Subject: Radio-controlled tracked pump for flooded garages and underpasses

Hello,

We hire out flood equipment to cities and fire services. When an underpass or underground garage floods, our crews still wade in with pumps, among hidden kerbs and live cables. We want a tracked, radio-controlled drainage pump robot that drives down the ramp, pumps, and comes back while the crew stays dry. We would take 50 a year and look after them in our own workshops.

It must move 1,200 m³/h in all at 7 m of head, and reach 1.5 bar near shut-off. It discharges through our two DN200 lay-flat hoses, which have Storz 205 couplings. Behind the strainers the water's way must stay free for 25 mm lumps. The inlets must get down to the floor, yet clear it by 140 mm when driving. There is no mains power on site, and we need three hours at full load without refuelling.

It works in muddy water up to 650 mm deep and climbs 10° ramps at 1.2 m/s with 150 kg of payload. If it gets stuck, it must pull itself out with 20 kN. Keep it within 2,500 mm long, 1,800 mm wide and 1,700 mm high, and under 1,700 kg with full tanks, so that it fits our trailers and low garages.

Our hydraulic cutters should plug in at the back, one at a time: half-inch flat-face couplers to ISO 16028, 35 l/min at 140 bar. We also want a stop button on the machine, and guards to ISO 13857 round whatever turns under the covers. Our people must be able to clear a jammed pump by hand, without taking it off the machine.

The build cost should stay below EUR 45,000 each, with no more than EUR 40,000 of tooling before the first machine.

Could you propose a design?

Regards,
Head of Fleet, Flood Hire

**Design reasoning**

**Water first, then watts**

I start at the outlets. Two hoses at 1,200 m³/h take 600 m³/h each, or 0.167 m³/s. At 7 m that is 0.167 × 9.81 × 7 = 11.5 kW in the water per hose. Near shut-off, 1.5 bar on a 204 mm bore pulls each coupling with 4.9 kN. This is the main load on the outlets' mounting.

A self-priming pump on the deck would keep its drive dry, but it needs a priming system and a suction hose. Submerged axial pumps need neither and suit much flow at little head. One large pump would need a branch to the two hoses, and one jam would stop everything. I choose two pumps, one per hose.

Each impeller turns at 2,600 rpm on a motor rated at 75 N m. That is 20.4 kW, so the pump may be as poor as 56% efficient. A generator with submersible electric motors would do the job, but travel, lift and tools want oil anyway, and two power systems cost weight and money. I go diesel-hydraulic with a single oil pump: 63 cm³ × 2,600 rpm gives 164 l/min. The two 25 cm³ water-pump motors take 130 l/min of it, at 2π × 75 / 25 cm³ = 188 bar before losses, or 41 kW. With a tenth lost in the motors and a tenth in the pump this becomes 50 kW, and the fan takes about 3 kW. A 60 kW engine carries it, without much to spare.

**Wet below, dry above**

The deck's top is 605 mm above the floor. The fan's lowest tip is at 760 mm, the vents of the flywheel housing at 719 mm and the battery's poles at 795 mm, all above 650 mm of water. The sump and the battery's case get wet, and the fuse box and stop contactor are sealed to IP67.

The pumps hang under the deck between the tracks. Fixed low inlets would catch on kerbs, so both pumps, their hoses and the outlet plate share one cradle, hinged at the tail. A ram 1,560 mm ahead of the hinge lowers it by 5.5° over its 150 mm stroke, which brings the strainers down about 170 mm from 175 mm.

The cradle is estimated at 120 kg and its hoses hold about 87 kg of water, 2 kN together. The pull of both closed outlets adds 9.8 kN × 262 / 1,560 = 1.6 kN at the ram, which is rated at 10 kN. Its lowering side is relieved at 15 bar, so it presses with only 1.9 kN when a strainer lands. A load-holding valve keeps the cradle up.

**Tracks and getting unstuck**

Loaded, the machine weighs about 1,650 kg. A 10° ramp asks for 2.8 kN, and rolling at a tenth of the weight 1.6 kN more. Two travel drives of 1,200 N m at the cords' 172 mm radius give 14 kN. They are bought units with motor, planetary gear, bearings and brake. Each overhangs its frame, so a 12 mm plate doubles the 8 mm side plate there.

A track must neither jump teeth nor burst when a stone enters. Each idler therefore sits in a sliding yoke, pushed by a grease cylinder through a coil spring. Its 15 kN preload is twice the track's rated pull of 7 kN, so the idler stays put in normal driving and can give 20 mm.

The tail winch pulls 20 kN on its first rope layer, at 590 N m. The 7 mm rope breaks at 47 kN. A 12 mm plate spreads the pull over both deck rails.

**What 50 a year allows**

The tooling limit rules out pressed or moulded covers. The hood is eleven flat-faceted panels of 2 mm steel, laser-cut, folded where needed and welded. Deck, arches, track frames and cradle are laser-cut plate and sawn tube. Arches, track frames, cradle, lugs and winch plate are structural steel; the deck, its rails and the hood are mild steel.

Only shapes that guide water or roll are cast. Impellers are investment-cast in stainless steel; inlet housings and diffusers likewise in aluminium. That leaves smooth passages that need turning only at their fits. Rollers and idlers are sand-cast in ductile iron. Engine, cooler, tracks, drives, motors, valves and winch are bought.

Sand will wear the impeller's running fit, so the blade tips run in a stainless ring pressed into the diffuser. The workshop renews the ring and keeps the casting.

**Hoses, cables and stopping**

Six valve sections serve the two tracks, two water pumps, lift and tools. Long hoses pass the arches through grommets. The four motor hoses loop under the nose and flex with the cradle. Their DN16 size allows 100 mm of bend radius, and I estimate 107 mm at the tightest with the inlets down.

The 50 mm² cables that cross the deck are cleated to it. The stop button and the radio's stop contact lie in series with the coil of one contactor, which feeds valves, fuel solenoid and winch. When it opens, the engine stops, the travel brakes close and the load valve holds the cradle.

**Building and reaching it**

The chassis is welded and painted first. The built-up cradle comes from below, then valves, silencer and electrics go on the deck, followed by engine, exhaust, cooler and tanks. The hood is lowered whole and bolted from underneath before any track is in the way. The running gear follows, then grilles, winch and track covers.

Doors open on the engine bay, and roof-edge hatches on the fillers and return filter. Under each pump a screwed trap comes off to let a hand in toward the blades. Screwed lids in the track covers open on the drives' oil plugs and the idlers' grease nipples.

**Check against the brief**

- Flow, 7 m of head and 1.5 bar: power suffices at 7 m by the sums above. Near shut-off an axial pump takes more, still to be worked out; both to be tested.
- Couplings: met, two Storz 205 for DN200.
- 25 mm lumps: met. The tightest passage, between the diffuser's vanes, is over 35 mm. The strainer slots are at most 11 mm wide and will need cleaning among leaves.
- Inlets: met. They come within a few millimetres of the floor, and the plate that holds the pumps clears it by 158 mm when raised.
- Three hours: to be tested. 60 kW at 0.22 kg/kWh burns 15.7 l/h, and 52 l lie above the fuel outlet in a brim-full tank, so 3.3 h at best on level ground.
- 650 mm of water: met on level ground by the heights above. Nose up on a 10° ramp, the fan's tips come down almost to the water; this and the sealing are to be tested, and how far the fan must rise to clear waves worked out.
- 10° ramp at 1.2 m/s: the pull is there, and the drives' rated speed gives 1.56 m/s. The bare couplings, 94 mm above the floor, touch a ramp's foot at about 17°. Coupled hoses lower that angle; to be tested.
- 150 kg payload: not met. The ramp's pull counts it, but there is nowhere to lash it. A rack with lashing eyes must be added; its supports and the tipping on a ramp have to be worked out.
- 20 kN recovery: met on the first rope layer only, so with about 8 m of the 11 m paid out. I still have to ask the buyer whether anchors that far off will do.
- Size: met. It is 2,127 mm long over tracks and winch and under 2,200 mm with the rope's eye, 1,622 mm wide over the cover screws and 1,503 mm high over the beacon.
- Mass: met, about 1,400 kg dry and 1,500 kg with full tanks.
- Tools: 40 l/min meets the flow. The valve's 155 bar leaves 15 bar for hoses, couplers and return, whose loss has to be worked out. One valve section feeds the right corner one way and the left corner the other.
- Stop button: met.
- Guards: the fan and belt guard has 8 mm slots with at least the 20 mm distance that ISO 13857 asks. The 8 mm gap round the engine's front opens further as the engine moves on its mounts; beyond 8 mm the standard asks 80 mm of distance, so this isn't met. A sheet collar on the engine must overlap the guard there; its fixing, and the room in which the alternator swings to tension the belt, have to be worked out. Lids close the holes in the track covers. Covers that ended inside the track would leave up to 47 mm at the idler, so they stand 8 mm outside it and lap 20 mm over its edge along the top and round idler and sprocket. The rollers turn 75 mm further in, so the 80 mm are kept while the gap stays within 10 mm. How far the track sways, and whether a kerb at the nose can reach the covers, is to be tested. Along the lower run, whose inner face is only 48 mm above the floor, a lap would strike kerbs that press the track up between its rollers. The 27 mm gap there isn't met, nor is the distance kept under idler and sprocket, where the laps run out. Rubber skirts that yield to kerbs must close both, and their stiffness be worked out; until then people must keep clear while the machine drives. The strainers' last row of 10 mm slots lies about 70 mm from the impeller's blades, where 80 mm are asked, so that row must go.
- Clearing by hand: the traps open the way, but it narrows to 57 mm between hub and inlet wall; to be tested with a gloved hand. The arm lies under a cradle that only oil holds up, so a hardwood block comes with each machine, 165 mm high on a foot of 150 × 200 mm. With the stop button pressed, the key taken out and the machine on firm, level floor, it is pushed from the front under the other pump's strainer, which is built to land alone. The cradle can then sink by 10 mm at most.
- Cost and tooling: not costed, so neither limit is shown; quotes for bought units, castings and tooling are needed before release. One oil pump, sheet covers and few castings serve them.

One trade-off remains. Full travel takes about 114 l/min and pumping 130 l/min, together more than the 164 l/min available, so the machine slows if it does both.

The model below still lacks five things I call for here: the engine's collar, the rack, the skirts, a higher fan and baskets without that last row of slots. I won't release it without them all. The hardwood block is loose gear and isn't drawn.

design.py (build123d, millimetres) builds the pieces and their assembly, and ends with product, the parts list, where each made piece names the folder of its shop programs. Its other words: bodies: what moves as one, the first standing still; joins: how the copies of a body hold; joints: a tree, each at 0 in the pose drawn; stops: copies that meet at the end of a range; loops: pins that close a linkage; couples: gears, screws, belts and cables; rolls: how it runs on the floor; springs: their two ends; cables: drawn only; order: each copy with the way it comes from, and how far; show: about six seconds of the product at work; along: threaded on before the wire is fixed; yearly: how many are made in a year; spec: the ratings, loads, sizes and flows of such a product; drives: what moves each axis; tools: tool points with their payload. Part 1 of 7:

FILE: design.py
"""Tracked drainage pump robot: diesel-hydraulic, radio controlled, two axial pumps of 600 m3/h.

The nose points to -y. The robot's left side is +x; `side` is 1 on the left and -1 on the right.
"""

import math
from functools import cache

from build123d import *


SIDES = (-1, 1)
X, Y, Z = Vector(1, 0, 0), Vector(0, 1, 0), Vector(0, 0, 1)
BASE = (Align.CENTER, Align.CENTER, Align.MIN)

# Standard parts
PITCH = {3: 0.5, 4: 0.7, 5: 0.8, 6: 1, 8: 1.25, 10: 1.5, 12: 1.75, 14: 1.5, 16: 2, 20: 2.5, 22: 1.5}  # M14 and M22 are fine
CLEAR = {3: 3.4, 4: 4.5, 5: 5.5, 6: 6.6, 8: 9, 10: 11, 12: 13.5, 16: 17.5, 20: 22, 22: 22.4}
CAP_HEAD = {3: 5.5, 4: 7, 6: 10, 8: 13, 10: 16, 12: 18, 16: 24}  # ISO 4762
BUTTON_HEAD = {4: (7.6, 2.2), 5: (9.5, 2.75), 6: (10.5, 3.3), 8: (14, 4.4)}  # ISO 7380
HEXAGON = {8: (13, 5.3, 6.8, 9.2), 10: (16, 6.4, 8.4, 11.4), 12: (18, 7.5, 10.8, 14.4), 16: (24, 10, 14.8, 19.6), 20: (30, 12.5, 18, 24)}  # flats, head, nut, lock nut
CLINCH = {4: (5.4, 7.9, 2), 6: (8.7, 11, 4)}  # hole, body, height
WELD_NUT = {6: (10, 5), 12: (19, 10)}  # DIN 929: flats, height
BEARING_BORE, BEARING_D, BEARING_W = 25, 52, 15  # 6205 and 7205
TAPER_W, TAPER_CUP = 16.25, 13  # 30205, of the same bore and outside
SEAL_BORE, SEAL_W = 35, 7  # DIN 3760, 35 x 52 x 7
SHOULDER_BORE, COLLAR_D = 46, 31  # what the outer and the inner ring stand against
KEY_W, KEY_DEEP, KEY_OUT = 6, 3.5, 2.8  # DIN 6885 on a 20 shaft

# Tracks
TRACK_X, TRACK_W, LINKS = 645, 280, 59  # the loop in links of the stock pitch, 72
BAND, CORD_LIFT, LUG_H, LUG_L, LUG_TIP, LUG_GAP = 25, 12, 23, 50, 30, 20
WINDOW_L, WINDOW_W = 42, 26
HORN_X, HORN_W, HORN_L, HORN_H = 25, 18, 30, 25
SPROCKET_Y, SPROCKET_Z, SPROCKET_R = 825, 225, 160
TEETH, TOOTH_H, TOOTH_ROOT, TOOTH_TIP, SPROCKET_T = 15, 20, 30, 14, 20
IDLER_Y, IDLER_R = -819, 115
IDLER_Z = SPROCKET_Z + SPROCKET_R - IDLER_R
IDLER_RIM, IDLER_WEB, IDLER_HUB, IDLER_HUB_W = 28, 40, 80, 120
ROLLER_R, ROLLER_W, ROLLER_DISH, ROLLER_WAIST, ROLLER_GROOVE, ROLLER_DRAFT = 70, 130, 116, 84, 74, 4
ROLLER_Z = LUG_H + BAND + ROLLER_R
BOTTOM_ROLLERS = [(-576 + 258 * k, ROLLER_Z) for k in range(5)]
ROLLERS = BOTTOM_ROLLERS + [(y, SPROCKET_Z + SPROCKET_R - ROLLER_R) for y in (-235, 205)]
SLEEVE_L, SHIM_T, HUB_LIP, ROLLER_FLOAT, IDLER_FLOAT = 27, 1, 10, 0.2, 0.025  # a wheel floats so far each way between its sleeves
SET_SHIM = (25, 35, 1)  # DIN 988: each idler's packs are measured and picked for 0.03 to 0.08 of end play
IDLER_SEAL_AT, LABYRINTH_D, LABYRINTH_L, COLLAR_BLEND = 3, 51, 9, 0.6  # from the sleeve's inner end; the sleeve's collar
AXLE_WAY, AXLE_OUTLET, BOLT_WAY, GREASE_HEAD, NIPPLE_THREAD = 8, 4, 4, 12, (6, 7.5)  # the grease's way into an idler
AXLE_END, AXLE_END_L, AXLE_SLOT, AXLE_BOLT, AXLE_BOLT_L, AXLE_THREAD, AXLE_WASHER = 20, 5.5, 20.5, 12, 25, 26, (35, 5)

# Track frames and tensioners
FRAME_GAP, INNER_T, OUTER_T, WEB_T, DRIVE_PLATE_T = 144, 8, 6, 6, 12
FRAME_FRONT, FRAME_REAR, FRAME_LOW, FRAME_HIGH, LOBE_R = -868, 610, 150, 345, 32
GUIDE_H, GUIDE_END, ANVIL_T = 104, -312, 12
FORK_END, FORK_W, FORK_FLARE, FORK_MOUTH = -640, 52, -780, 112
YOKE_T, YOKE_PLAY, YOKE_FRONT, YOKE_BACK, YOKE_BASE_T, RECOIL = 8, 1, -850, -610, 20, 20
SPRING_WIRE, SPRING_D, SPRING_COILS, SPRING_FITTED, SPRING_FREE = 20, 100, 6, 205, 234  # 15 kN as fitted, twice the track's rated pull; 26 kN on the stop
GREASE_D, GREASE_BORE, GREASE_DEEP, GREASE_SEAT, GREASE_FLANGE, GREASE_STUD, GREASE_STUD_L = 58, 40, 96, 90, 14, 20, 62  # 200 bar on the stop
TAKE_UP, PLUNGER_HEAD, PLUNGER_HEAD_L, PLUNGER_STUD, PLUNGER_LIP = 40, 50, 26, 12, (35, 3)
U_CUP, U_CUP_GRIP, WIPER, ADJUSTER_THREAD, ADJUSTER_SEAT, GREASE_WAY = (30, 7), 0.45, (48, 5), 14, 22, 10
DRIVE_PILOT, DRIVE_PCD, DRIVE_FLANGE, HUB_D, HUB_PCD, HUB_FLANGE, DRIVE_BOLTS = 165, 196, 220, 190, 218, 244, 8
DRIVE_MOTOR_L, HUB_END, HUB_COVER_PCD, HUB_COVER_SCREWS = 120, 120, 168, 10

# Track covers
COVER_GAP, COVER_LAP = 8, 20  # they stand so far outside the track, and lap so far over its edge
COVER_X, COVER_R, COVER_NOSE_R = TRACK_X + TRACK_W // 2 + COVER_GAP, SPROCKET_R + COVER_LAP, IDLER_R + COVER_LAP
COVER_LOW, COVER_HEEL_Y, COVER_LIP, COVER_BRIM = 75, -625, 32, 12
COVER_HOLES = [(SPROCKET_Y, SPROCKET_Z, 186), (IDLER_Y, IDLER_Z, 86)]
COVER_LID = (24, 44)  # the circle of a lid's screws and its edge, wider than the hole by so much
COVER_POSTS, POST_Z, POST_D, POST_THREAD, PAD_T, PAD_SIZE, PAD_SCREWS = (-511, 342), 257, 40, 28, 8, (80, 94), (52, 66)

# Chassis
DECK_Z, DECK_T, DECK_INSET = 605, 5, 22
UNDER_Z = DECK_Z - DECK_T
RAIL_X, RAIL, RAIL_FRONT, RAIL_REAR = 200, (40, 80, 3), -900, 985
TUBE, NOSE_BAR, NOSE_BAR_L, TAIL_BAR_L, WAX_HOLES, WAX_HOLE_Z = (30, 30, 2), (30, 50, 3), 640, 920, (-180, 0, 180), 561
TAIL_WAX_X, TAIL_WAX_D = 430, 3.8
ARCH_Y, ARCH_GAP, ARCH_T, SOFFIT_T = (-425, 345), 84, 6, 4
LEG_DRAIN_X, LEG_DRAIN_D = 540, 20
HOSE_WAYS, HOSE_WAY_Z, HOSE_WAY_D = (48, 130), 545, 66
ARCH_INSIDE = [(FRAME_X := TRACK_X - FRAME_GAP / 2 - INNER_T, 170), (500, 170), (330, 480)]
ARCH_OUTSIDE = [(580, UNDER_Z), (580, 560), (490, 520), (490, 340), (FRAME_X, 340)]
STAND_T, BULKHEAD_Y, BULKHEAD_W, SHELF_Z, SHELF_L = 4, -690, 600, 950, 150
STAND_X, STAND_Y, STAND_W, STAND_H, STAND_LIP = 310, -235, 330, 440, 24
HOSE_WINDOW, RAM_WINDOW, SUMP_WINDOW = (0, -746, 350, 104), (0, -625, 56, 110), (0, 100, 300, 360)
RISER_AT, EARTH_AT, STUD_FOOT, DECK_PAD, DECK_PAD_T = (345, 882), (305, 170), 1, (28, 38), 8
CABLE_Y, CABLE_X, CABLE_Z, CABLE_STEP, CABLE_D = -470, 155, 620, 20, 13  # the battery's cables of 50 mm2
CLEAT, CLEAT_SCREWS, CLEAT_SEAT = (90, 20, 27), 72, 22
CLEATS = [*((x, CABLE_Y, 90) for x in (-320, -120, 80, 340)), *((CABLE_X - CABLE_STEP, y, 0) for y in (-330, -130))]  # x, y, turn
HANGER_AT, HANGER_W, HANGER_T, HANGER_LOW = 130, 28, 8, 409

# Hood: sizes of its inner faces
SKIN = 2
HALF_W, NOSE_Y, TAIL_Y, FLANK_FRONT, FLANK_REAR = 742, -948, 1016, 175, 775
SKIRT_Z, CHEEK_Z, WAIST_Z, ROOF_Z = 518, 688, 1229, 1393
NOSE_X, NOSE_SIDE_Z, NOSE_TOP_X, NOSE_TOP_Z, CHIN_X, CHIN_Y = 522, 915, 348, 1108, 345, -780
ROOF_X, ROOF_FRONT_X, ROOF_FRONT_Y, ROOF_REAR_Y, BROW_TIP_Y, BROW_LOW_Y = 574, 466, -333, 732, -858, 120
TAIL_X, TAIL_TOP_Z, SPOILER_X, SPOILER_TOP_Y, SPOILER_FOOT_Y = 478, 1147, 396, 985, 937
SLOT_L, SLOT_W, SLOT_STEP, SLOT_ROW = 55, 14, 43, 21.4
GRILLE_SLOTS = [(-6, 6), (-7, 7)] * 10  # first and last column of each row, from the top
SPOILER_SLOTS = [(-6, 6), (-7, 7)] * 4
DOOR_SLOTS = [(0, 0), (1, 3), (0, 4), (1, 5), (0, 6), (1, 7), (0, 8), (1, 9), (0, 10), (1, 11), (0, 10), (1, 11), (2, 10),
              (3, 11), (4, 10), (3, 11), (2, 10), (1, 11), (0, 10), (1, 9), (0, 8), (1, 7), (0, 6), (1, 5), (0, 4)]
BROW_SLOTS = [(7, 7), (6, 8), (5, 9), (4, 10), (3, 11), (2, 12), (3, 13), (2, 14), (1, 15), (2, 16), (1, 15), (0, 16)]
GRILLE_FIRST, SPOILER_FIRST, DOOR_FIRST, BROW_FIRST = (0, 1062), (0, 163), (94, 1139), (-67, 264)
GRILLE = [(246, 561, 20), (266, 518, 20), (343, 518, 25), (343, 868, 25), (517, 868, 25), (517, 918, 25), (342, 1097, 20)]
GRILLE_SCREWS = [(302, 1079), (492, 902), (302, 544)]
NOSE_WINDOW, NOSE_NOTCH = (0, 855, 628, 420), (284, 570)
LID = [(314, 24, 12), (314, 378, 12)]
LID_SCREWS, LID_WINDOW = [(0, 40), (298, 40), (0, 362), (298, 362)], (0, 201, 550, 280)
GUARD = [(140, 810), (237, 702), (237, 640, 8), (414, 640, 8), (414, 993, 8), (279, 993, 8), (279, 1112, 8)]
GUARD_WINDOW = [(154, 838), (266, 718), (266, 670), (384, 670), (384, 966), (250, 966), (250, 1085)]
GUARD_SCREWS = [(0, 1100), (267, 1100), (402, 981), (402, 816), (402, 653), (250, 655), (140, 824)]
GUARD_T, SLAT_W, SLAT_STEP, SLAT_FIRST, RIB_W, RIB_DEEP = 3, 5, 29, 694, 6, 22
RIBS = ((84, 838, 1085), (247, 742, 966))  # x, from, to
WINCH_ARCH = [(208, 680), (120, 780)]
FRONT_LAMP, REAR_LAMP, LAMP_W, LAMP_DEEP, LAMP_SET, BRACKET_T = (440, 790), (363, 1071), 80, 42, 3, 3
BEACON_AT, BEACON_D, BEACON_BASE, BEACON_SKIRT, BEACON_H = (349, 871), 58, 32, 12, 108
SPOILER_SOCKETS = [(880, 1340), (905, 1295)]
DOOR = [(45, 563), (668, 563), (668, 1023), (92, 1189), (45, 1189)]  # forward from the side's crease, height
DOOR_GAP, DOOR_LIP, LOCK_IN, DOOR_LOCK_Z, DOOR_HANDLE, HINGE_Z = 3, 10, 32, 805, (630, 939), (674, 1083)
HINGE_L, HINGE_LEAF, HINGE_T, KNUCKLE, HINGE_SCREWS, DOOR_SWING = 50, 21, 3, 10, (14, 16), {-1: 188.3, 1: 190.4}
HATCH_REAR, HATCH_FRONT_LOW, HATCH_FRONT_TOP, HATCH_LOW, HATCH_LOCK_Y, HATCH_HANDLE = 658, 190, 86, 100, 426, 170
HATCH_HINGES, HATCH_PIN, HATCH_SWING, NECK_R, NECK = (220, 620), (40, 10), 140, 50, (12, 6)  # the pin: inboard of the roof's edge, and under it
HANDLE_L, HANDLE_H, HANDLE_D = 86, 30, 8
LOCK_D, LOCK_FLAT, LOCK_L, LOCK_CAM, KEEPER_W = 19, 16, 16, 38, 40
SCREEN_AT, SCREEN_D, SCREEN_PCD, SCREEN_HOLE, SCREEN_T = (292, 962), 176, 162, 140, 1.5
LEVEL_AT, LEVEL_L, LEVEL_W, TRIM_W = (592, 1097), 176, 30, 7
EXHAUST_AT, EXHAUST_TURN, FLANGE_W, FLANGE_T, FLANGE_SCREWS = (460, 116), 9, 150, 3, 120
STUB_D, STUB_WALL, STUB_L, STUB_SLASH, STUB_WAY = 102, 1.5, 100, 45, (-1, -0.12, 0.11)
PIPE_D, PIPE_WALL, PIPE_R, LAGGING = 50, 2, 125, 12  # the tailpipe's jet draws hood air through the gap round it, which cools the stub
POCKET_LOW, POCKET_HIGH, POCKET_X, POCKET_Y, POCKET_CREASE = 575, 819, 491, 806, 678
FASCIA, FASCIA_JAMB, POCKET_SCREWS = (3, 360, 828), 28, [(15, 588), (15, 808)]
TOOL_PLATE, SOCKETS, NIPPLES = (912, 680, 142, 200), [(882, 722), (948, 654)], [(950, 722)]
PANEL_AT, PANEL_W, PANEL_H, PANEL_RIM, PANEL_DEEP, PANEL_T = (178, 990), 342, 256, 19, 18, 1.5
GAUGE_AT, GAUGE_D, GAUGE_CASE, GAUGE_PCD = (-68, 44), 80, 58, 70
DISPLAY_AT, DISPLAY_SIZE, DISPLAY_STUDS = (62, 44), (86, 62), 64
SWITCHES = [(-108 + 68 * k, -38) for k in range(4)]
FOOT_L, FOOT_W, FOOT_T, FOOT_BOLT, HOOD_POSTS, FRONT_FOOT, ROOF_BARS, POCKET_FOOT = 86, 40, 10, 62, (200, 705), 880, (0, 705), 520

# Water pumps; stations run from the strainer's face along the flow
PUMP_X, PUMP_Y, PUMP_Z = 145, -855, 283
STRAINER_D, STRAINER_PCD, FACE_T, RING_T, RING_BORE, EAR_AT = 216, 200, 2, 6, 184, (75, 115)
FACE_SLOT, FACE_STEP, BASKET_D, BASKET_T, BASKET_END = (11, 19), (22, 26), 212, 2, 338
BASKET_FLANGE_T, BASKET_WELD = 6, 2  # the flange is welded from behind, where the basket ends short of its face
BASKET_SLOT, BASKET_FIRST, BASKET_STEP, BASKET_ROWS, BASKET_COLUMNS, BASKET_BLIND = (10, 26), 22, 18, 17, 20, 54  # no slots within that angle of the top
TRAP_S, TRAP_L, TRAP_HALF, TRAP_LAP, TRAP_SCREWS = 247, 100, 36, (6, 14), (72, 45)  # a hand's way to the blades, from below; lengths and angles
DRAIN_AT, DRAIN_HOLE = (15, 148), 18  # angle and station of the motor's case drain
PORT_S, PORT_HOLE, ELBOW_OUT, ELBOW_D, ELBOW_UP, TIE_D, TIE_THREAD, MOTOR_THREAD = 68, 30, 121, 24, 55, 14, 18, 18
BORE_D, THROAT_D, BARREL_D, PUMP_FLANGE, PUMP_PCD, PUMP_HUB = 190, 187, 204, 244, 226, 76
WEAR_RING_D, WEAR_RING_L = 194, 100
MOTOR_S, MOTOR_L, MOTOR_D, MOTOR_FLANGE, MOTOR_PILOT, MOTOR_PCD = 200, 170, 86, 122, 80, 103  # ISO 3019-2, 80 B4
SPIGOT_L, BELL_R, JOINT_S, REGISTER_L, DIFFUSER_FLANGE, DIFFUSER_END = 22, 6, 354, 10, 12, 598
PAIR_S, SEAL_S, SEAL_L, HUB_END_S, IMPELLER_S, IMPELLER_L = 304, 338, 30, 374, 378, 60
SHAFT_S, SHAFT_D, TAIL_S, TAIL_D, TAIL_L, BUSH_D = 261, 20, 466, 12, 28, 20
COUPLING_D, COUPLING_HUB, COUPLING_GAP, COUPLING_ROOM, JAWS = 65, 35, 20, 70, 4  # jaw coupling, size 28
KEYS = ((SHAFT_S + COUPLING_HUB / 2, 32), (IMPELLER_S + 28, 45))  # middle, length
BLADES, BLADE_T, BLADE_ROOT, TIP_GAP, ROOT_R = 3, 5, 10, 0.5, 1.5
BLADE = [(0, 7, 0.35), (-20, 16.5, 0.85), (-40, 27, 1), (-60, 39.5, 0.85), (-80, 53, 0.45)]  # angle, rise, share of the thickness: left-handed
MOTOR_RING, BATH_S, BATH_PLUGS, BATH_PLUG = (80, 2), 218, (90, 180), (10, 1, 8)  # the oil bath's level and drain plugs: angles; thread, pitch, length
VANES, VANE_T, VANE_S, VANE_L, VANE_LEAN, STRUTS, STRUT_T = 5, 6, 452, 60, 8, 4, 10
HOSE_S, HOSE_WALL, HOSE_CUFF, CLAMP_W, BEAD = 518, 4, 80, 26, 1
OUTLET_X, OUTLET_Y, OUTLET_Z, OUTLET_T, OUTLET_R, OUTLET_TOP, OUTLET_HALF = 163, 1018, 230, 6, 126, 457, 268
OUTLET_BOLTS = [(x, z) for x in (-251, -70, 70, 251) for z in (402, 440)]
STORZ_D, STORZ_L, STORZ_TAIL = 272, 78, 80  # Storz 205 with a DN200 hose tail

# Cradle and lift
CRADLE, CRADLE_Z, CRADLE_BAR_Y, YOKE_PLATE_T, END_PLATE_T = (40, 50, 3), 437, 560, 12, 12
YOKE_WEB_Z, YOKE_WEB_R = 325, 15  # the lower edge of the web between the pumps, and its corners
PIVOT_Y, PIVOT_Z, PIN_D, PIN_PLAY, LUG_T, LUG_R, EAR_T, PIVOT_BUSH = 930, 492, 20, 0.6, 8, 26, 20, (25, 36, 9.5)
RAM_Y, RAM_LOW_Z, RAM_CLOSED, RAM_STROKE, RAM_GAP, RAM_EYE, LIFT = -630, 440, 325, 150, 60, 25, 5.6
RAM_TOP_Z = RAM_LOW_Z + RAM_CLOSED

# Winch
WINCH_Y, WINCH_Z, WINCH_FEET, ROPE_D = 1080, 688, (150, 76), 7
WINCH_PLATE, WINCH_PLATE_T = [(225, 890, 12), (225, 1010, 12), (120, 1010, 4), (120, WINCH_Y + 64, 12)], 12

# Power pack
ENGINE_Y, CRANK_Z, MOUNT_X, MOUNT_Y, MOUNT_D, MOUNT_H = -170, 830, 262, (-10, 450), 75, 50
BELL_D, BELL_PILOT, BELL_PCD, BELL_BOLTS, ADAPTER_T, ADAPTER_SPIGOT = 404, 361.95, 381, 12, 15, 5  # SAE 4 flywheel housing
ADAPTER_D, SPIGOT_D, VENT_PCD, VENT_D = BELL_D + 12, BELL_PILOT - 0.05, 300, 9
OIL_PUMP_PILOT, OIL_PUMP_BOLTS, OIL_SHAFT_D, OIL_SHAFT_L, DISC_PCD, DISC_PILOT = 127, 181, 31.75, 56, 244, 100  # SAE C pump face and shaft
FILTERS = [(250, 20), (370, 20)]
COOLER_Y, COOLER_W, COOLER_H, COOLER_T, COOLER_LOW, COOLER_FEET, COOLER_FOOT_T, COOLER_BAR = 675, 580, 680, 110, 12, (636, 60), 6, 337
BUFFER_D, BUFFER_H, BUFFER_PLATE, BUFFER_STUD, BUFFER_THREAD = 40, 30, 2, 23, 8
STAY_X, STAY_Z, STAY_LIP, STAY_EDGE = 345, 1180, 28, [(470, DECK_Z), (470, 620), (575, 725, 40), (645, 1210, 10)]  # the cooler's posts
FAN_Y, FAN_Z, FAN_D, FAN_GAP, FAN_BLADES, FAN_PILOT, FAN_PCD, FAN_T = 556, 1010, 500, 12, 8, 30, 56, 4  # 2 m3/s at 540 Pa, the guard's loss included, take 2.8 kW
CAGE_R, CAGE_T, CAGE_Y, CAGE_L, CAGE_HALF, CAGE_SCREW_S, CAGE_SCREWS = 275, 1.5, 482, 81, 89.5, 70, (130, 180, 230)  # the guard of fan and belt
CAGE_GAP, CAGE_STEP, CAGE_SLOT_L, CAGE_RIM = 8, 11, 46, 5  # ISO 13857: slots of 8 lie 20 or more from what turns
PULLEY_R, PULLEY_W, ALTERNATOR_AT, ALTERNATOR_R, BELT = 70, 26, (195, 150), 32, (21.4, 4.5)  # ribbed belt 6PK
TIMING_CASE, ALTERNATOR_D = [(120, 300, 12), (120, 60, 30), (70, -80, 60)], 126
BAFFLE_Y, BAFFLE_T, BAFFLE_GAP, BAFFLE_LOW, BAFFLE_LIP, BAFFLE_WAY = COOLER_Y + COOLER_T / 2, 1.5, 6, 626, 20, (422, 850)
BAFFLE_SCREWS = [(s * (STAY_X + 22), z) for s in SIDES for z in (680, 930, STAY_Z)]
COOLER_ROOM, COOLER_RIM, FOAM, FOAM_SET = 8, 26, (15, 10), 7  # the pack floats so far inside the baffle's opening
TANK_X, TANK_Y, TANK_W, TANK_L, TANK_H, TANK_T, TANK_FEET = 590, 452, 230, 444, 600, 3, (260, 360)
FILLER_AT, SENDER_AT, FILTER_AT, HEADER_AT = (32, -150), (32, -60), (32, 100), (-40, 122)  # under the hatches
RETURN_AT, DRAW_AT, SUMP_AT, SUMP_HOLE, GLASS_L = {-1: (-70, -60), 1: (-70, 40)}, (-130, 70), (-85, 0), 62, 127
FILTER_RING, HAND_RING, RING_H, WEIR_H = (136, 90, 115, 4), (166, 110, 140, 6), 15, 380  # outside, bore, bolt circle, bolts
HAND_AT, HAND_COVER_T, GASKET_T, GASKET_SET = (-23, 130), 6, 2, 1.6
HEADER, HEADER_STUDS, HEADER_FOOT = (140, 140, 118), 164, 4
SUCTION_D, SUCTION_WALL, SUCTION_L = 63, 2, 40  # for a DN63 suction hose: 1 m/s while pumping
VALVE_Z, VALVE_SIZE, VALVE_BOLTS, SECTIONS, VALVE_PORTS = 790, (440, 106, 100), (400, 60), [60 * k - 150 for k in range(6)], (-728, -772)
SILENCER_AT, SILENCER_D, SILENCER_L, SILENCER_FEET, SILENCER_X, SILENCER_NECK = (-775, 1048), 160, 500, (564, 80), (-60, -190), 110
TURBINE_AT, BELLOWS_D, BELLOWS_L, BELLOWS_LAP, BELLOWS_JACKET = (-215, 25, 1080), 64, 200, 15, 9
PIPE_FLANGE, PIPE_FLANGE_T, PIPE_BOLTS, PIPE_GASKET_T, PORT_FLANGE_T = (14, 38), 8, 100, 1.5, 12  # radii of the ears and of the middle
PIPE_STRAP, PIPE_STRAP_BOLT, STRAP_LEAN, FRONT_STAY_Y, TAIL_STAY_IN = (40, 4), 26, 40, -220, 45
CLEANER_Y, CLEANER_D, CLEANER_L, CLEANER_BOLTS = -215, 170, 330, (160, 60)
BATTERY_AT, BATTERY, STRAP_W, FENCE_H, FENCE_LEG = (448, -225), (175, 353, 190), 40, 25, 60  # EN 50342 size L5
BOX_AT, BOX_SIZE, BOX_WALL, BOX_SCREWS, GLANDS = (-290, 965), (200, 150, 60), 3, (182, 132), (-60, -20, 20, 60)
BOARD_SIZE, BOARD_T, BOARD_HOLES, BOARD_LIFT = (160, 100), 1.6, (150, 90), 10
PLUG_Y, PLUG_PEGS, PEG_D = -35, (10.87, -6.03), 3  # the supply plug, and its pegs from the middle of its first row
RECEIVER_AT, FUSE_BOX_AT, CONTACTOR_AT, ISOLATOR_AT, UNIT_SCREWS = (-128, 985), (-305, 745), (-158, 745), (-101, 812), 70
BAR, BAR_Z, BAR_STEP, STUD_SEAT, STUD_L, STUD_GAP = (20, 3), (778, 712), 42, 20, 18, 30  # copper bars of 60 mm2, on M8 studs that stand in one plane


# ---------------------------------------------------------------- Construction geometry


def facing(origin, x_dir, y_dir):
    return Plane(origin, Vector(x_dir), Vector(x_dir).cross(Vector(y_dir)))


def handed(point, side):
    point = Vector(point)
    return Vector(side * point.X, point.Y, point.Z)


def both(plane):
    """A plane of the left side and its twin on the right, each seen from outside."""
    return {1: plane, -1: facing(handed(plane.origin, -1), -handed(plane.x_dir, -1), handed(plane.y_dir, -1))}


def meet(*planes):
    """The point that three planes share."""
    a, b, c = (p.z_dir for p in planes)
    parts = [n * p.z_dir.dot(p.origin) for p, n in zip(planes, (b.cross(c), c.cross(a), a.cross(b)))]
    return sum(parts, Vector()) / a.dot(b.cross(c))


def on(plane, u, v, out=0, turn=0):
    """A place on a plane, with z along its normal."""
    return plane.location * Location((u, v, out), (0, 0, turn))


def behind(plane, u, v, out=0):
    return on(plane, u, v, out) * Rot(0, 180, 0)


def spot(point, way, x_dir=None):
    return Plane(origin=point, x_dir=x_dir, z_dir=way).location


def ring(d, count, start=0):
    return [(d / 2 * math.cos(a), d / 2 * math.sin(a)) for a in (math.radians(start + 360 * k / count) for k in range(count))]


def corners(w, h, at=(0, 0)):
    return [(at[0] + i * w / 2, at[1] + j * h / 2) for i in SIDES for j in SIDES]


def mirrored(half):
    """A whole outline or hole pattern from its half at x >= 0."""
    return [*half, *((-p[0], *p[1:]) for p in reversed(half) if p[0])]


def outline(points, plane=Plane.XY):
    """A face through the points (x, y) or (x, y, corner radius)."""
    face = Face(Wire.make_polygon([p[:2] for p in points]))
    for x, y, r in (p for p in points if len(p) > 2):
        face = face.fillet_2d(r, [face.vertices().sort_by_distance((x, y, 0))[0]])
    return plane * (face if face.normal_at().Z > 0 else -face)


def window(x, y, w, h, r=0, plane=Plane.XY):
    points = [(x - w / 2, y - h / 2), (x + w / 2, y - h / 2), (x + w / 2, y + h / 2), (x - w / 2, y + h / 2)]
    return outline([(*p, r) if r else p for p in points], plane)


def section(points):
    """The half section (radius, z) of a round piece."""
    return outline(points, Plane.XZ)


def hull(circles):
    """The closed line of tangents and arcs round the circles (x, y, r), given anticlockwise."""
    pairs = list(zip(circles, circles[1:] + circles[:1]))
    ways = [math.atan2(b[1] - a[1], b[0] - a[0]) - math.acos((a[2] - b[2]) / math.dist(a[:2], b[:2])) for a, b in pairs]
    rim = lambda c, w: (c[0] + c[2] * math.cos(w), c[1] + c[2] * math.sin(w))
    edges = []
    for (a, b), before, way in zip(pairs, ways[-1:] + ways, ways):
        edges.append(Edge.make_three_point_arc(rim(a, before), rim(a, before + (way - before) % math.tau / 2), rim(a, way)))
        edges.append(Edge.make_line(rim(a, way), rim(b, way)))
    return edges


def slot_field(first, rows, way=1):
    return [(first[0] + way * SLOT_STEP * k, first[1] - SLOT_ROW * j) for j, (a, b) in enumerate(rows) for k in range(a, b + 1, 2)]


def rod(start, way, d, length):
    return Solid.make_cylinder(d / 2, length, Plane(start, z_dir=way))


def block(x0, x1, y0, y1, z0, z1, r=0):
    box = Solid.make_box(x1 - x0, y1 - y0, z1 - z0, Plane((x0, y0, z0)))
    return box.fillet(r, box.edges()) if r else box


def tap_hole(d, depth):
    """A blind tapped hole below z = 0, drilled three pitches deeper than its thread."""
    core, end = (d - PITCH[d]) / 2, depth + 3 * PITCH[d]
    return Solid.revolve(section([(0, 0), (d / 2, 0), (d / 2, -depth), (core, -depth), (core, -end), (0, -end - 0.6 * core)]), 360, Axis.Z)


def bend(a, b, normal, angle, t, r):
    """The bend, of inner radius r, at the edge a-b of a sheet that lies left of it and rises along normal. A positive angle folds down."""
    way = (b - a).normalized()
    axis = Axis(a + normal * (-r if angle > 0 else r + t), way if angle > 0 else -way)
    return Solid.revolve(Face(Wire.make_polygon([a, b, b + normal * t, a + normal * t])), abs(angle), axis), axis


def flange(a, b, length, t, angle=90, r=None):
    """A bend and a straight leg on the edge a-b of a sheet that lies on the XY plane, left of that edge."""
    a, b = Vector(a), Vector(b)
    curve, axis = bend(a, b, Z, angle, t, r or t)
    out = (b - a).cross(Z).normalized() * length
    return [curve, Solid.extrude(Face(Wire.make_polygon([a, a + out, b + out, b])), Z * t).rotate(axis, abs(angle))]


def folded(facets, t, side=1):
    """Sheet on facets that run anticlockwise seen from the metal's side; facets that share an edge are joined by a bend."""
    facets = [[handed(p, side) for p in f][::side] for f in facets]
    normals = [sum((a.cross(b) for a, b in zip(f, f[1:] + f[:1])), Vector()).normalized() for f in facets]
    flats, seams = [list(f) for f in facets], []
    for j, child in enumerate(facets[1:], 1):
        i, p, q = next((i, p, q) for i, f in enumerate(facets[:j]) for p in range(len(f)) for q in range(len(child))
                       if (f[p - 1] - child[q]).length + (f[p] - child[q - 1]).length < 0.01)
        way = (facets[i][p] - facets[i][p - 1]).normalized()
        angle = math.atan2(normals[i].cross(normals[j]).dot(way), normals[i].dot(normals[j]))
        setback = (t if angle > 0 else 2 * t) * math.tan(abs(angle) / 2)
        for flat, k, inward in ((flats[i], p, normals[i].cross(way)), (flats[j], q, way.cross(normals[j]))):
            for end, neighbour in ((k - 1, k - 2), (k, (k + 1) % len(flat))):
                edge = flat[neighbour] - flat[end]
                flat[end] = flat[end] + edge * (setback / edge.dot(inward))
        seams.append((i, p, j, q, way, math.degrees(angle)))
    solids = [Solid.extrude(Face(Wire.make_polygon(f)), n * t) for f, n in zip(flats, normals)]
    for i, p, j, q, way, angle in seams:
        a, b = flats[i][p - 1], flats[i][p]
        a, b = a + way * max((flats[j][q] - a).dot(way), 0), b + way * min((flats[j][q - 1] - b).dot(way), 0)
        solids.append(bend(a, b, normals[i], angle, t, t)[0])
    return solids[0].fuse(*solids[1:], tol=1e-4)


def strip(line, width):
    """Sheet of that width along y, folded along a line in (x, z); the metal lies left of the line."""
    return folded([[(a[0], -width / 2, a[1]), (b[0], -width / 2, b[1]), (b[0], width / 2, b[1]), (a[0], width / 2, a[1])]
                   for a, b in zip(line, line[1:])], SKIN)


def blank(face, t, holes=()):
    """A flat piece of plate with round holes (x, y, d)."""
    with BuildPart() as plate:
        with BuildSketch():
            add(face)
            for x, y, d in holes:
                with Locations((x, y)):
                    Circle(d / 2, mode=Mode.SUBTRACT)
        extrude(amount=t)
    return plate.part


def drilled(points, d):
    return [(x, y, d) for x, y in points]


def turned(profile):
    with BuildPart() as piece:
        revolve(section(profile), Axis.Z)
    return piece.part


def box_tube(size, length, start=0, end=0):
    """Hollow section along z, centred, with its ends mitred so that the +x face is the long one."""
    w, h, wall = size
    with BuildPart() as tube:
        with BuildSketch():
            RectangleRounded(w, h, 2 * wall)
            RectangleRounded(w - 2 * wall, h - 2 * wall, wall, mode=Mode.SUBTRACT)
        extrude(amount=length / 2 + w, both=True)
        for way, mitre in ((-1, start), (1, end)):
            split(bisect_by=Plane((0, 0, way * length / 2), z_dir=(math.tan(math.radians(mitre)), 0, -way)))
    return tube.part


# The hood's facets and their corners, on the left
FLANK = both(facing((HALF_W, 0, 0), Y, Z))
WING = both(facing((HALF_W, FLANK_FRONT, 0), (HALF_W - NOSE_X, FLANK_FRONT - NOSE_Y, 0), Z))
CORNER = both(facing((HALF_W, FLANK_REAR, 0), (TAIL_X - HALF_W, TAIL_Y - FLANK_REAR, 0), Z))
SHOULDER_RISE = Vector(ROOF_X - HALF_W, 0, ROOF_Z - WAIST_Z)
SHOULDER = both(facing((HALF_W, 0, WAIST_Z), Y, SHOULDER_RISE))
ROOF = Plane.XY.offset(ROOF_Z)
NOSE, TAIL = facing((0, NOSE_Y, 0), X, Z), facing((0, TAIL_Y, 0), -X, Z)
BONNET = facing((0, NOSE_Y, NOSE_TOP_Z), X, (0, ROOF_FRONT_Y - NOSE_Y, ROOF_Z - NOSE_TOP_Z))
BACK = facing((0, TAIL_Y, TAIL_TOP_Z), -X, (0, ROOF_REAR_Y - TAIL_Y, ROOF_Z - TAIL_TOP_Z))
ROOF_FRONT, ROOF_REAR = Vector(ROOF_FRONT_X, ROOF_FRONT_Y, ROOF_Z), Vector(ROOF_X, ROOF_REAR_Y, ROOF_Z)
NOSE_TOP, NOSE_SIDE = Vector(NOSE_TOP_X, NOSE_Y, NOSE_TOP_Z), Vector(NOSE_X, NOSE_Y, NOSE_SIDE_Z)
BROW_LOW = meet(WING[1], SHOULDER[1], Plane.ZX.offset(BROW_LOW_Y))
BROW_TIP = meet(WING[1], facing(NOSE_SIDE, NOSE_TOP - NOSE_SIDE, ROOF_FRONT - NOSE_SIDE), Plane.ZX.offset(BROW_TIP_Y))
BROW = both(facing(BROW_LOW, BROW_LOW - BROW_TIP, ROOF_FRONT - BROW_LOW))
BROW_TOP = meet(BROW[1], SHOULDER[1], ROOF)
PEAK, TAIL_TOP = meet(CORNER[1], SHOULDER[1], BACK), Vector(TAIL_X, TAIL_Y, TAIL_TOP_Z)
CHIN = meet(WING[1], Plane.ZX.offset(CHIN_Y), Plane.XY)
SPOILER_TOP = Vector(SPOILER_X, SPOILER_TOP_Y, ROOF_Z)
SPOILER_FOOT = meet(BACK, Plane.ZX.offset(SPOILER_FOOT_Y), Plane.YZ.offset(SPOILER_X))
SPOILER = facing(handed(SPOILER_FOOT, 0), -X, SPOILER_TOP - SPOILER_FOOT)
SLOPE = math.degrees(math.atan2(ROOF_Z - WAIST_Z, HALF_W - ROOF_X))
HATCH_TOP = SHOULDER_RISE.length - DOOR_GAP
EXHAUST = Plane(on(BROW[-1], *EXHAUST_AT, SKIN, EXHAUST_TURN))
STUB = facing(EXHAUST.offset(FLANGE_T).origin, Vector(STUB_WAY).cross(Z.cross(Vector(STUB_WAY))), Vector(STUB_WAY).cross(Z))
PANEL = Plane(on(CORNER[1], *PANEL_AT, SKIN + PANEL_T))
PANEL_FLOOR = PANEL.offset(-PANEL_DEEP)
PANEL_SCREWS = [(i * (PANEL_W / 2 - 17), j * (PANEL_H / 2 - 7)) for i in (-1, 0, 1) for j in SIDES]
TOOL_WALL = both(facing((POCKET_X, 0, 0), Y, Z))
STAND = both(facing((STAND_X + STAND_T, 0, 0), Y, Z))


# ---------------------------------------------------------------- Hood


def hinge_screws(side, leaf):
    """On the wing: the screws of the leaves on the hood (leaf = 1) or on the door (-1)."""
    return [(side * (DOOR_GAP / 2 - DOOR[0][0] + leaf * HINGE_SCREWS[0]), z + k * HINGE_SCREWS[1]) for z in HINGE_Z for k in SIDES]


def door_outline(side):
    return outline([(-side * u, z) for u, z in DOOR])


def hatch_outline(side, top=HATCH_TOP):
    front = HATCH_FRONT_LOW + (HATCH_FRONT_TOP - HATCH_FRONT_LOW) * (top - HATCH_LOW) / (HATCH_TOP - HATCH_LOW)
    return outline([(side * y, v) for y, v in ((HATCH_REAR, HATCH_LOW), (HATCH_REAR, top), (front, top), (HATCH_FRONT_LOW, HATCH_LOW))])


def make_side_panel(side):
    at = lambda x, y: lambda z: (x, y, z)
    crease, rear, tail, chin = at(HALF_W, FLANK_FRONT), at(HALF_W, FLANK_REAR), at(TAIL_X, TAIL_Y), at(CHIN.X, CHIN_Y)
    flank = [crease(SKIRT_Z), rear(SKIRT_Z), rear(WAIST_Z), crease(WAIST_Z)]
    wing = [crease(SKIRT_Z), crease(WAIST_Z), BROW_LOW, BROW_TIP, NOSE_SIDE, (NOSE_X, NOSE_Y, CHEEK_Z), chin(CHEEK_Z), chin(SKIRT_Z)]
    corner = [rear(SKIRT_Z), tail(SKIRT_Z), TAIL_TOP, PEAK, rear(WAIST_Z)]
    jamb = FASCIA_JAMB - 2 * SKIN
    with BuildPart() as panel:
        add(folded([flank, wing, corner], SKIN, side))
        with BuildSketch(WING[side]):
            add(door_outline(side))
            offset(amount=DOOR_GAP, kind=Kind.INTERSECTION)
            with Locations(*hinge_screws(side, 1)):
                Circle(CLINCH[4][0] / 2)
        with BuildSketch(CORNER[side]):
            add(outline([(side * u, z) for u, z in ((jamb, 0), (2 * FASCIA[1], 0), (2 * FASCIA[1], POCKET_HIGH + 2 * SKIN), (jamb, POCKET_HIGH + 2 * SKIN))]))
            with Locations(*[(side * u, z) for u, z in POCKET_SCREWS]):
                Circle(CLINCH[6][0] / 2)
            if side > 0:
                add(window(*PANEL_AT, PANEL_W - 2 * PANEL_RIM + 6, PANEL_H - 2 * PANEL_RIM + 6, 2))
                with Locations(*[(PANEL_AT[0] + u, PANEL_AT[1] + v) for u, v in PANEL_SCREWS]):
                    Circle(CLINCH[4][0] / 2)
        if side > 0:
            with BuildSketch(FLANK[1]), Locations(LEVEL_AT):
                SlotOverall(LEVEL_L + 4, LEVEL_W + 4, rotation=90)
        extrude(amount=2 * SKIN, both=True, mode=Mode.SUBTRACT)
    return panel.part


def make_shoulder(side):
    shoulder = [(HALF_W, FLANK_FRONT, WAIST_Z), (HALF_W, FLANK_REAR, WAIST_Z), PEAK, ROOF_REAR, BROW_TOP, BROW_LOW]
    brow = [BROW_LOW, BROW_TOP, ROOF_FRONT, BROW_TIP]
    temple = [BROW_TIP, ROOF_FRONT, NOSE_TOP, NOSE_SIDE]
    with BuildPart() as panel:
        add(folded([brow, shoulder, temple], SKIN, side))
        with BuildSketch(SHOULDER[side]):
            add(hatch_outline(side, HATCH_TOP + 2 * DOOR_GAP))
            offset(amount=DOOR_GAP, kind=Kind.INTERSECTION)
        if side > 0:
            with BuildSketch(BROW[1]), Locations(*slot_field(BROW_FIRST, BROW_SLOTS, -1)):
                SlotOverall(SLOT_L, SLOT_W)
        else:
            with BuildSketch(EXHAUST):
                Circle(STUB_D / 2)
                with Locations(*corners(FLANGE_SCREWS, FLANGE_SCREWS)):
                    Circle(CLINCH[6][0] / 2)
        extrude(amount=2 * SKIN, both=True, mode=Mode.SUBTRACT)
    return panel.part


def make_roof():
    whole = lambda half: [*half, *(handed(p, -1) for p in reversed(half))]
    roof = whole([ROOF_FRONT, BROW_TOP, ROOF_REAR, (SPOILER_X, ROOF_REAR_Y, ROOF_Z), SPOILER_TOP])
    with BuildPart() as panel:
        add(folded([roof, whole([NOSE_TOP, ROOF_FRONT]), whole([SPOILER_TOP, SPOILER_FOOT - SPOILER.y_dir * 2 * SKIN])], SKIN))
        with BuildSketch(BONNET):
            add(window(*LID_WINDOW, 20))
            with Locations(*mirrored(LID_SCREWS)):
                Circle(CLINCH[6][0] / 2)
        with BuildSketch(SPOILER), Locations(*slot_field(SPOILER_FIRST, SPOILER_SLOTS)):
            SlotOverall(SLOT_L, SLOT_W)
        with BuildSketch(ROOF), Locations(BEACON_AT):
            Circle(CLEAR[8] / 2)
        extrude(amount=2 * SKIN, both=True, mode=Mode.SUBTRACT)
    return panel.part


def make_nose():
    edge = [NOSE_NOTCH, (NOSE_NOTCH[0], SKIRT_Z), (CHIN_X, SKIRT_Z), (CHIN_X, CHEEK_Z), (NOSE_X, CHEEK_Z), (NOSE_X, NOSE_SIDE_Z), (NOSE_TOP_X, NOSE_TOP_Z)]
    lamps = [window(s * FRONT_LAMP[0], FRONT_LAMP[1], LAMP_W + 4, LAMP_W + 4, 2) for s in SIDES]
    return blank(outline(mirrored(edge)).cut(window(*NOSE_WINDOW, 10), *lamps), SKIN, drilled(mirrored(GRILLE_SCREWS), CLINCH[6][0]))


def make_tail():
    whole = lambda half: [*half, *(handed(p, -1) for p in reversed(half))]
    foot = meet(BACK, SPOILER.offset(SKIN), Plane.YZ.offset(SPOILER_X + SKIN))
    wall = whole([TAIL_TOP, (TAIL_X, TAIL_Y, DECK_Z)])
    slope = whole([foot, (SPOILER_X + SKIN, ROOF_REAR_Y, ROOF_Z), ROOF_REAR, PEAK, TAIL_TOP])
    with BuildPart() as panel:
        add(folded([wall, slope], SKIN))
        with BuildSketch(TAIL):
            add(outline(mirrored(GUARD_WINDOW)))
            add(outline(mirrored([(WINCH_ARCH[0][0], 0), *WINCH_ARCH])))
            add([window(s * REAR_LAMP[0], REAR_LAMP[1], LAMP_W + 4, LAMP_W + 4, 2) for s in SIDES])
            with Locations(*mirrored(GUARD_SCREWS)):
                Circle(CLINCH[6][0] / 2)
        extrude(amount=2 * SKIN, both=True, mode=Mode.SUBTRACT)
    return panel.part


def make_chin(side):
    inner, outer = Vector(CHIN_X, NOSE_Y, CHEEK_Z), CHIN + Z * CHEEK_Z
    down = Z * (SKIRT_Z - CHEEK_Z)
    with BuildPart() as chin:
        add(folded([[inner + down, outer + down, outer, inner], [inner, outer, (NOSE_X, NOSE_Y, CHEEK_Z)]], SKIN, side))
    return chin.part


def make_spoiler_cheek(side):
    edge = [(ROOF_REAR_Y, ROOF_Z), (SPOILER_FOOT_Y, SPOILER_FOOT.Z), (SPOILER_TOP_Y, ROOF_Z)]
    return blank(outline(edge), SKIN, drilled(SPOILER_SOCKETS if side > 0 else [], CLEAR[22]))


KNEE_MITRES = ((90 - SLOPE) / 2, SLOPE / 2)
KNEE_CUTS = [TUBE[0] / 2 * math.tan(math.radians(a)) for a in KNEE_MITRES]
HOOD_POST_L = WAIST_Z - KNEE_CUTS[0] - DECK_Z - FOOT_T


def make_hood_post():
    return box_tube(TUBE, HOOD_POST_L, 0, KNEE_MITRES[0])


def make_hood_knee():
    return box_tube(TUBE, SHOULDER_RISE.length - sum(KNEE_CUTS), *KNEE_MITRES)


def make_roof_bar():
    return box_tube(TUBE, 2 * (ROOF_X - KNEE_CUTS[1]), KNEE_MITRES[1], KNEE_MITRES[1])


def make_hood_foot():
    return blank(window(-FOOT_L / 2, 0, FOOT_L, FOOT_W, 3), FOOT_T, [(-FOOT_BOLT, 0, 10)])


def make_lamp_bracket():
    """Its upright leg lies on the XY plane; the lamp stands on it along z."""
    low = -LAMP_W / 2 - 3
    with BuildPart() as bracket:
        add(blank(outline([(-25, low), (25, low), (25, 16, 5), (-25, 16, 5)]), BRACKET_T, [(0, 0, CLEAR[8])]))
        add(flange((-25, low), (25, low), LAMP_DEEP + LAMP_SET - BRACKET_T, BRACKET_T, -90))
    return bracket.part


def make_front_grille():
    with BuildPart() as grille:
        add(blank(outline(mirrored(GRILLE)), SKIN, drilled(mirrored(GRILLE_SCREWS), CLEAR[6])))
        with BuildSketch(), Locations(*slot_field(GRILLE_FIRST, GRILLE_SLOTS)):
            SlotOverall(SLOT_L, SLOT_W)
        extrude(amount=SKIN, mode=Mode.SUBTRACT)
    return grille.part


def make_bonnet_lid():
    return blank(outline(mirrored(LID)), SKIN, drilled(mirrored(LID_SCREWS), CLEAR[6]))


def make_rear_grille():
    # Frame and slats are one cut sheet
    with BuildSketch() as openings:
        add(outline(mirrored(GUARD_WINDOW)))
        with Locations(*[(0, z) for z in range(SLAT_FIRST, GUARD_WINDOW[-1][1] - 15, SLAT_STEP)]):
            Rectangle(2 * TAIL_X, SLAT_W, mode=Mode.SUBTRACT)
        with Locations(*[(s * x, 0) for x, *_ in RIBS for s in SIDES]):
            Rectangle(RIB_W, 2 * ROOF_Z, mode=Mode.SUBTRACT)
    slots = [f for f in openings.faces() if f.area > 400]
    return blank(outline(mirrored(GUARD)).cut(*slots), GUARD_T, drilled(mirrored(GUARD_SCREWS), CLEAR[6]))


def make_grille_rib():
    return blank(window(0, RIB_DEEP / 2, 220, RIB_DEEP, 1), GUARD_T)


def lock_hole(turn):
    """Round with two flats, so that the lock's barrel can't turn."""
    with BuildSketch() as hole:
        Circle(LOCK_D / 2 + 0.15)
        Rectangle(2 * LOCK_D, LOCK_FLAT + 0.3, rotation=turn, mode=Mode.INTERSECT)
    return hole.sketch


def lips(face, edges):
    """A sheet of that outline, with those edges folded inward; each is named by a point near it."""
    cuts, solids = [], []
    for near in edges:
        edge = face.edges().sort_by_distance((*near, 0))[0]
        a, b = edge @ 0, edge @ 1
        if Z.cross(b - a).dot(face.center() - a) < 0:
            a, b = b, a
        way = (b - a).normalized()
        inward = Z.cross(way) * 2 * SKIN
        cuts.append(Face(Wire.make_polygon([a - way * 9 - inward, b + way * 9 - inward, b + way * 9 + inward, a - way * 9 + inward])))
        solids += flange(a + inward + way * 8, b + inward - way * 8, DOOR_LIP, SKIN)
    return blank(face.cut(*cuts), SKIN).fuse(*solids, tol=1e-4)


DOOR_LOCK = DOOR[1][0] - LOCK_IN
HATCH_LOCK = HATCH_LOW + LOCK_IN


def make_door(side):
    middles = [(-side * (a[0] + b[0]) / 2, (a[1] + b[1]) / 2) for a, b in zip(DOOR, DOOR[1:4])]
    with BuildPart() as door:
        add(lips(door_outline(side), middles))
        with BuildSketch():
            with Locations(*hinge_screws(side, -1)):
                Circle(CLINCH[4][0] / 2)
            with Locations((-side * DOOR_LOCK, DOOR_LOCK_Z)):
                add(lock_hole(0))
            if side < 0:
                with Locations(*slot_field(DOOR_FIRST, DOOR_SLOTS)):
                    SlotOverall(SLOT_L, SLOT_W)
                with Locations(DOOR_HANDLE), GridLocations(0, HANDLE_L, 1, 2):
                    Circle(CLEAR[4] / 2)
            else:
                with Locations((-SCREEN_AT[0], SCREEN_AT[1])):
                    Circle(SCREEN_HOLE / 2)
                    with Locations(*ring(SCREEN_PCD, 4)):
                        Circle(CLINCH[4][0] / 2)
        extrude(amount=SKIN, mode=Mode.SUBTRACT)
    return door.part

def make_hatch(side):
    with BuildPart() as hatch:
        add(lips(hatch_outline(side), [(side * HATCH_LOCK_Y, HATCH_LOW)]))
        with BuildSketch():
            with Locations((side * HATCH_LOCK_Y, HATCH_LOCK)):
                add(lock_hole(90))
            with Locations((side * HATCH_LOCK_Y, HATCH_HANDLE)), GridLocations(HANDLE_L, 0, 2, 1):
                Circle(CLEAR[4] / 2)
        extrude(amount=SKIN, mode=Mode.SUBTRACT)
    return hatch.part


def make_keeper():
    """The door's lip stops on its front and the cam bears on its back; x runs out from the lock. It is set by bending."""
    heel, rise = LOCK_IN + DOOR_GAP + 8, DOOR_LIP + SKIN
    return strip([(LOCK_IN - 10, 0), (heel, 0), (heel, rise), (heel + 14, rise)], KEEPER_W)


def make_intake_screen():
    with BuildPart() as screen:
        Cylinder(SCREEN_D / 2, SCREEN_T, align=BASE)
        with BuildSketch():
            for r in range(10, SCREEN_HOLE // 2, 7):
                count = 4 if r < 30 else 8
                gap = math.degrees(7 / r)
                for k in range(count):
                    SlotArc(Edge.make_circle(r, start_angle=360 * k / count + gap / 2, end_angle=360 * (k + 1) / count - gap / 2), 4)
            with Locations(*ring(SCREEN_PCD, 4)):
                Circle(CLEAR[4] / 2)
        extrude(amount=SCREEN_T, mode=Mode.SUBTRACT)
    return screen.part


def make_exhaust_flange():
    holes = [(0, 0, STUB_D - 14), *drilled(corners(FLANGE_SCREWS, FLANGE_SCREWS), CLEAR[6])]
    return blank(window(0, 0, FLANGE_W, FLANGE_W, 6), FLANGE_T, holes)


def make_exhaust_stub():
    with BuildPart() as stub:
        with BuildSketch():
            Circle(STUB_D / 2)
            Circle(STUB_D / 2 - STUB_WALL, mode=Mode.SUBTRACT)
        extrude(amount=2 * STUB_L, both=True)
        split(bisect_by=Plane((0, 0, 0), z_dir=STUB.to_local_coords(STUB.origin + EXHAUST.z_dir)))
        split(bisect_by=Plane((0, 0, STUB_L), z_dir=(math.tan(math.radians(STUB_SLASH)), 0, -1)))
    return stub.part


POCKET_JAMB = on(CORNER[1], FASCIA_JAMB, 0, SKIN).position
POCKET_END = meet(CORNER[1].offset(SKIN), Plane.YZ.offset(POCKET_X), Plane.XY)


def make_pocket_fascia():
    u0, u1 = FASCIA_JAMB, CORNER[1].to_local_coords(POCKET_END).X
    face = outline([(FASCIA[0], SKIRT_Z, 2), (FASCIA[1], SKIRT_Z, 2), (FASCIA[1], FASCIA[2], 2), (FASCIA[0], FASCIA[2], 2)])
    return blank(face.cut(outline([(u0, POCKET_LOW), (u1, POCKET_LOW), (u1, POCKET_HIGH), (u0, POCKET_HIGH)])), SKIN, drilled(POCKET_SCREWS, CLEAR[6]))


def make_pocket_wall(side):
    low, high = Z * (POCKET_LOW - SKIN), Z * (POCKET_HIGH + SKIN)
    corner, crease = Vector(POCKET_X, POCKET_Y, 0), Vector(POCKET_CREASE, POCKET_Y, 0)
    with BuildPart() as wall:
        add(folded([[a + low, a + high, b + high, b + low] for a, b in ((corner, POCKET_END), (crease, corner), (POCKET_JAMB, crease))], SKIN, side))
        with Locations(*[on(TOOL_WALL[side], side * y, z) for y, z in SOCKETS + NIPPLES]):
            Hole(CLEAR[22] / 2, SKIN)
    return wall.part


def make_pocket_shelf():
    return blank(outline([(POCKET_X, POCKET_Y, SKIN + 0.5), (POCKET_CREASE, POCKET_Y), (POCKET_JAMB.X, POCKET_JAMB.Y), (POCKET_X, POCKET_END.Y)]), SKIN)


def make_tool_plate():
    return blank(window(*TOOL_PLATE, 3), SKIN, drilled(SOCKETS + NIPPLES, CLEAR[22]))


def make_control_panel():
    """A tray with sloping sides and a rim; the rim's front lies on z = 0."""
    def edge(k, inset, z, short):
        along, out = ((PANEL_W, PANEL_H), (PANEL_H, PANEL_W))[k % 2]
        return [Vector(s * (along / 2 - inset - short), out / 2 - inset, z).rotate(Axis.Z, -90 * k) for s in SIDES]

    floor = [edge(k, PANEL_RIM + PANEL_DEEP, -PANEL_DEEP, 3) for k in range(4)]
    brim = [edge(k, PANEL_RIM, 0, 1) for k in range(4)]
    rim = [edge(k, 0, 0, 0.5) for k in range(4)]
    strips = [[a[1], a[0], b[0], b[1]] for inner, outer in ((floor, brim), (brim, rim)) for a, b in zip(inner, outer)]
    with BuildPart() as panel:
        add(folded([[p for e in floor for p in e], *strips], PANEL_T))
        with Locations(*PANEL_SCREWS):
            Hole(CLEAR[4] / 2, PANEL_T)
        with BuildSketch(Plane.XY.offset(-PANEL_DEEP)):
            with Locations(*SWITCHES):
                Circle(CLEAR[22] / 2)
            with Locations(GAUGE_AT):
                Circle(GAUGE_CASE / 2 + 0.5)
                with Locations(*ring(GAUGE_PCD, 3, 90)):
                    Circle(CLINCH[4][0] / 2)
            with Locations(DISPLAY_AT):
                RectangleRounded(46, 40, 3)
                with GridLocations(DISPLAY_STUDS, 0, 2, 1):
                    Circle(CLEAR[4] / 2)
        extrude(amount=-PANEL_T, mode=Mode.SUBTRACT)
    return panel.part


# ---------------------------------------------------------------- Undercarriage; plates of the track frames are drawn in (y, z)

WEB_Z, CAP_Z = IDLER_Z - GUIDE_H / 2 - WEB_T, IDLER_Z + GUIDE_H / 2
YOKE_GAP = FRAME_GAP - 2 * (YOKE_T + YOKE_PLAY)
ROLLER_JOURNAL, IDLER_JOURNAL = (gap / 2 - SHIM_T - SLEEVE_L for gap in (FRAME_GAP, YOKE_GAP))  # from the middle to the axle's shoulder
ROLLER_HUB_W = 2 * (ROLLER_JOURNAL + HUB_LIP)
ROLLER_SEAT, IDLER_SEAT = ROLLER_JOURNAL - ROLLER_FLOAT - BEARING_W, IDLER_JOURNAL - SET_SHIM[2] - IDLER_FLOAT - TAPER_W  # and to the outer ring's
GREASE_END = YOKE_BACK + SPRING_FITTED + GREASE_FLANGE
PLUNGER_Y = GREASE_END - GREASE_DEEP + TAKE_UP
PLUNGER_L = GUIDE_END - ANVIL_T - PLUNGER_Y
ADJUSTER_S, ADJUSTER_R, U_CUP_S = PLUNGER_L - PLUNGER_HEAD_L / 2, PLUNGER_HEAD / 2 - 3, PLUNGER_LIP[1] + U_CUP[1] + 1
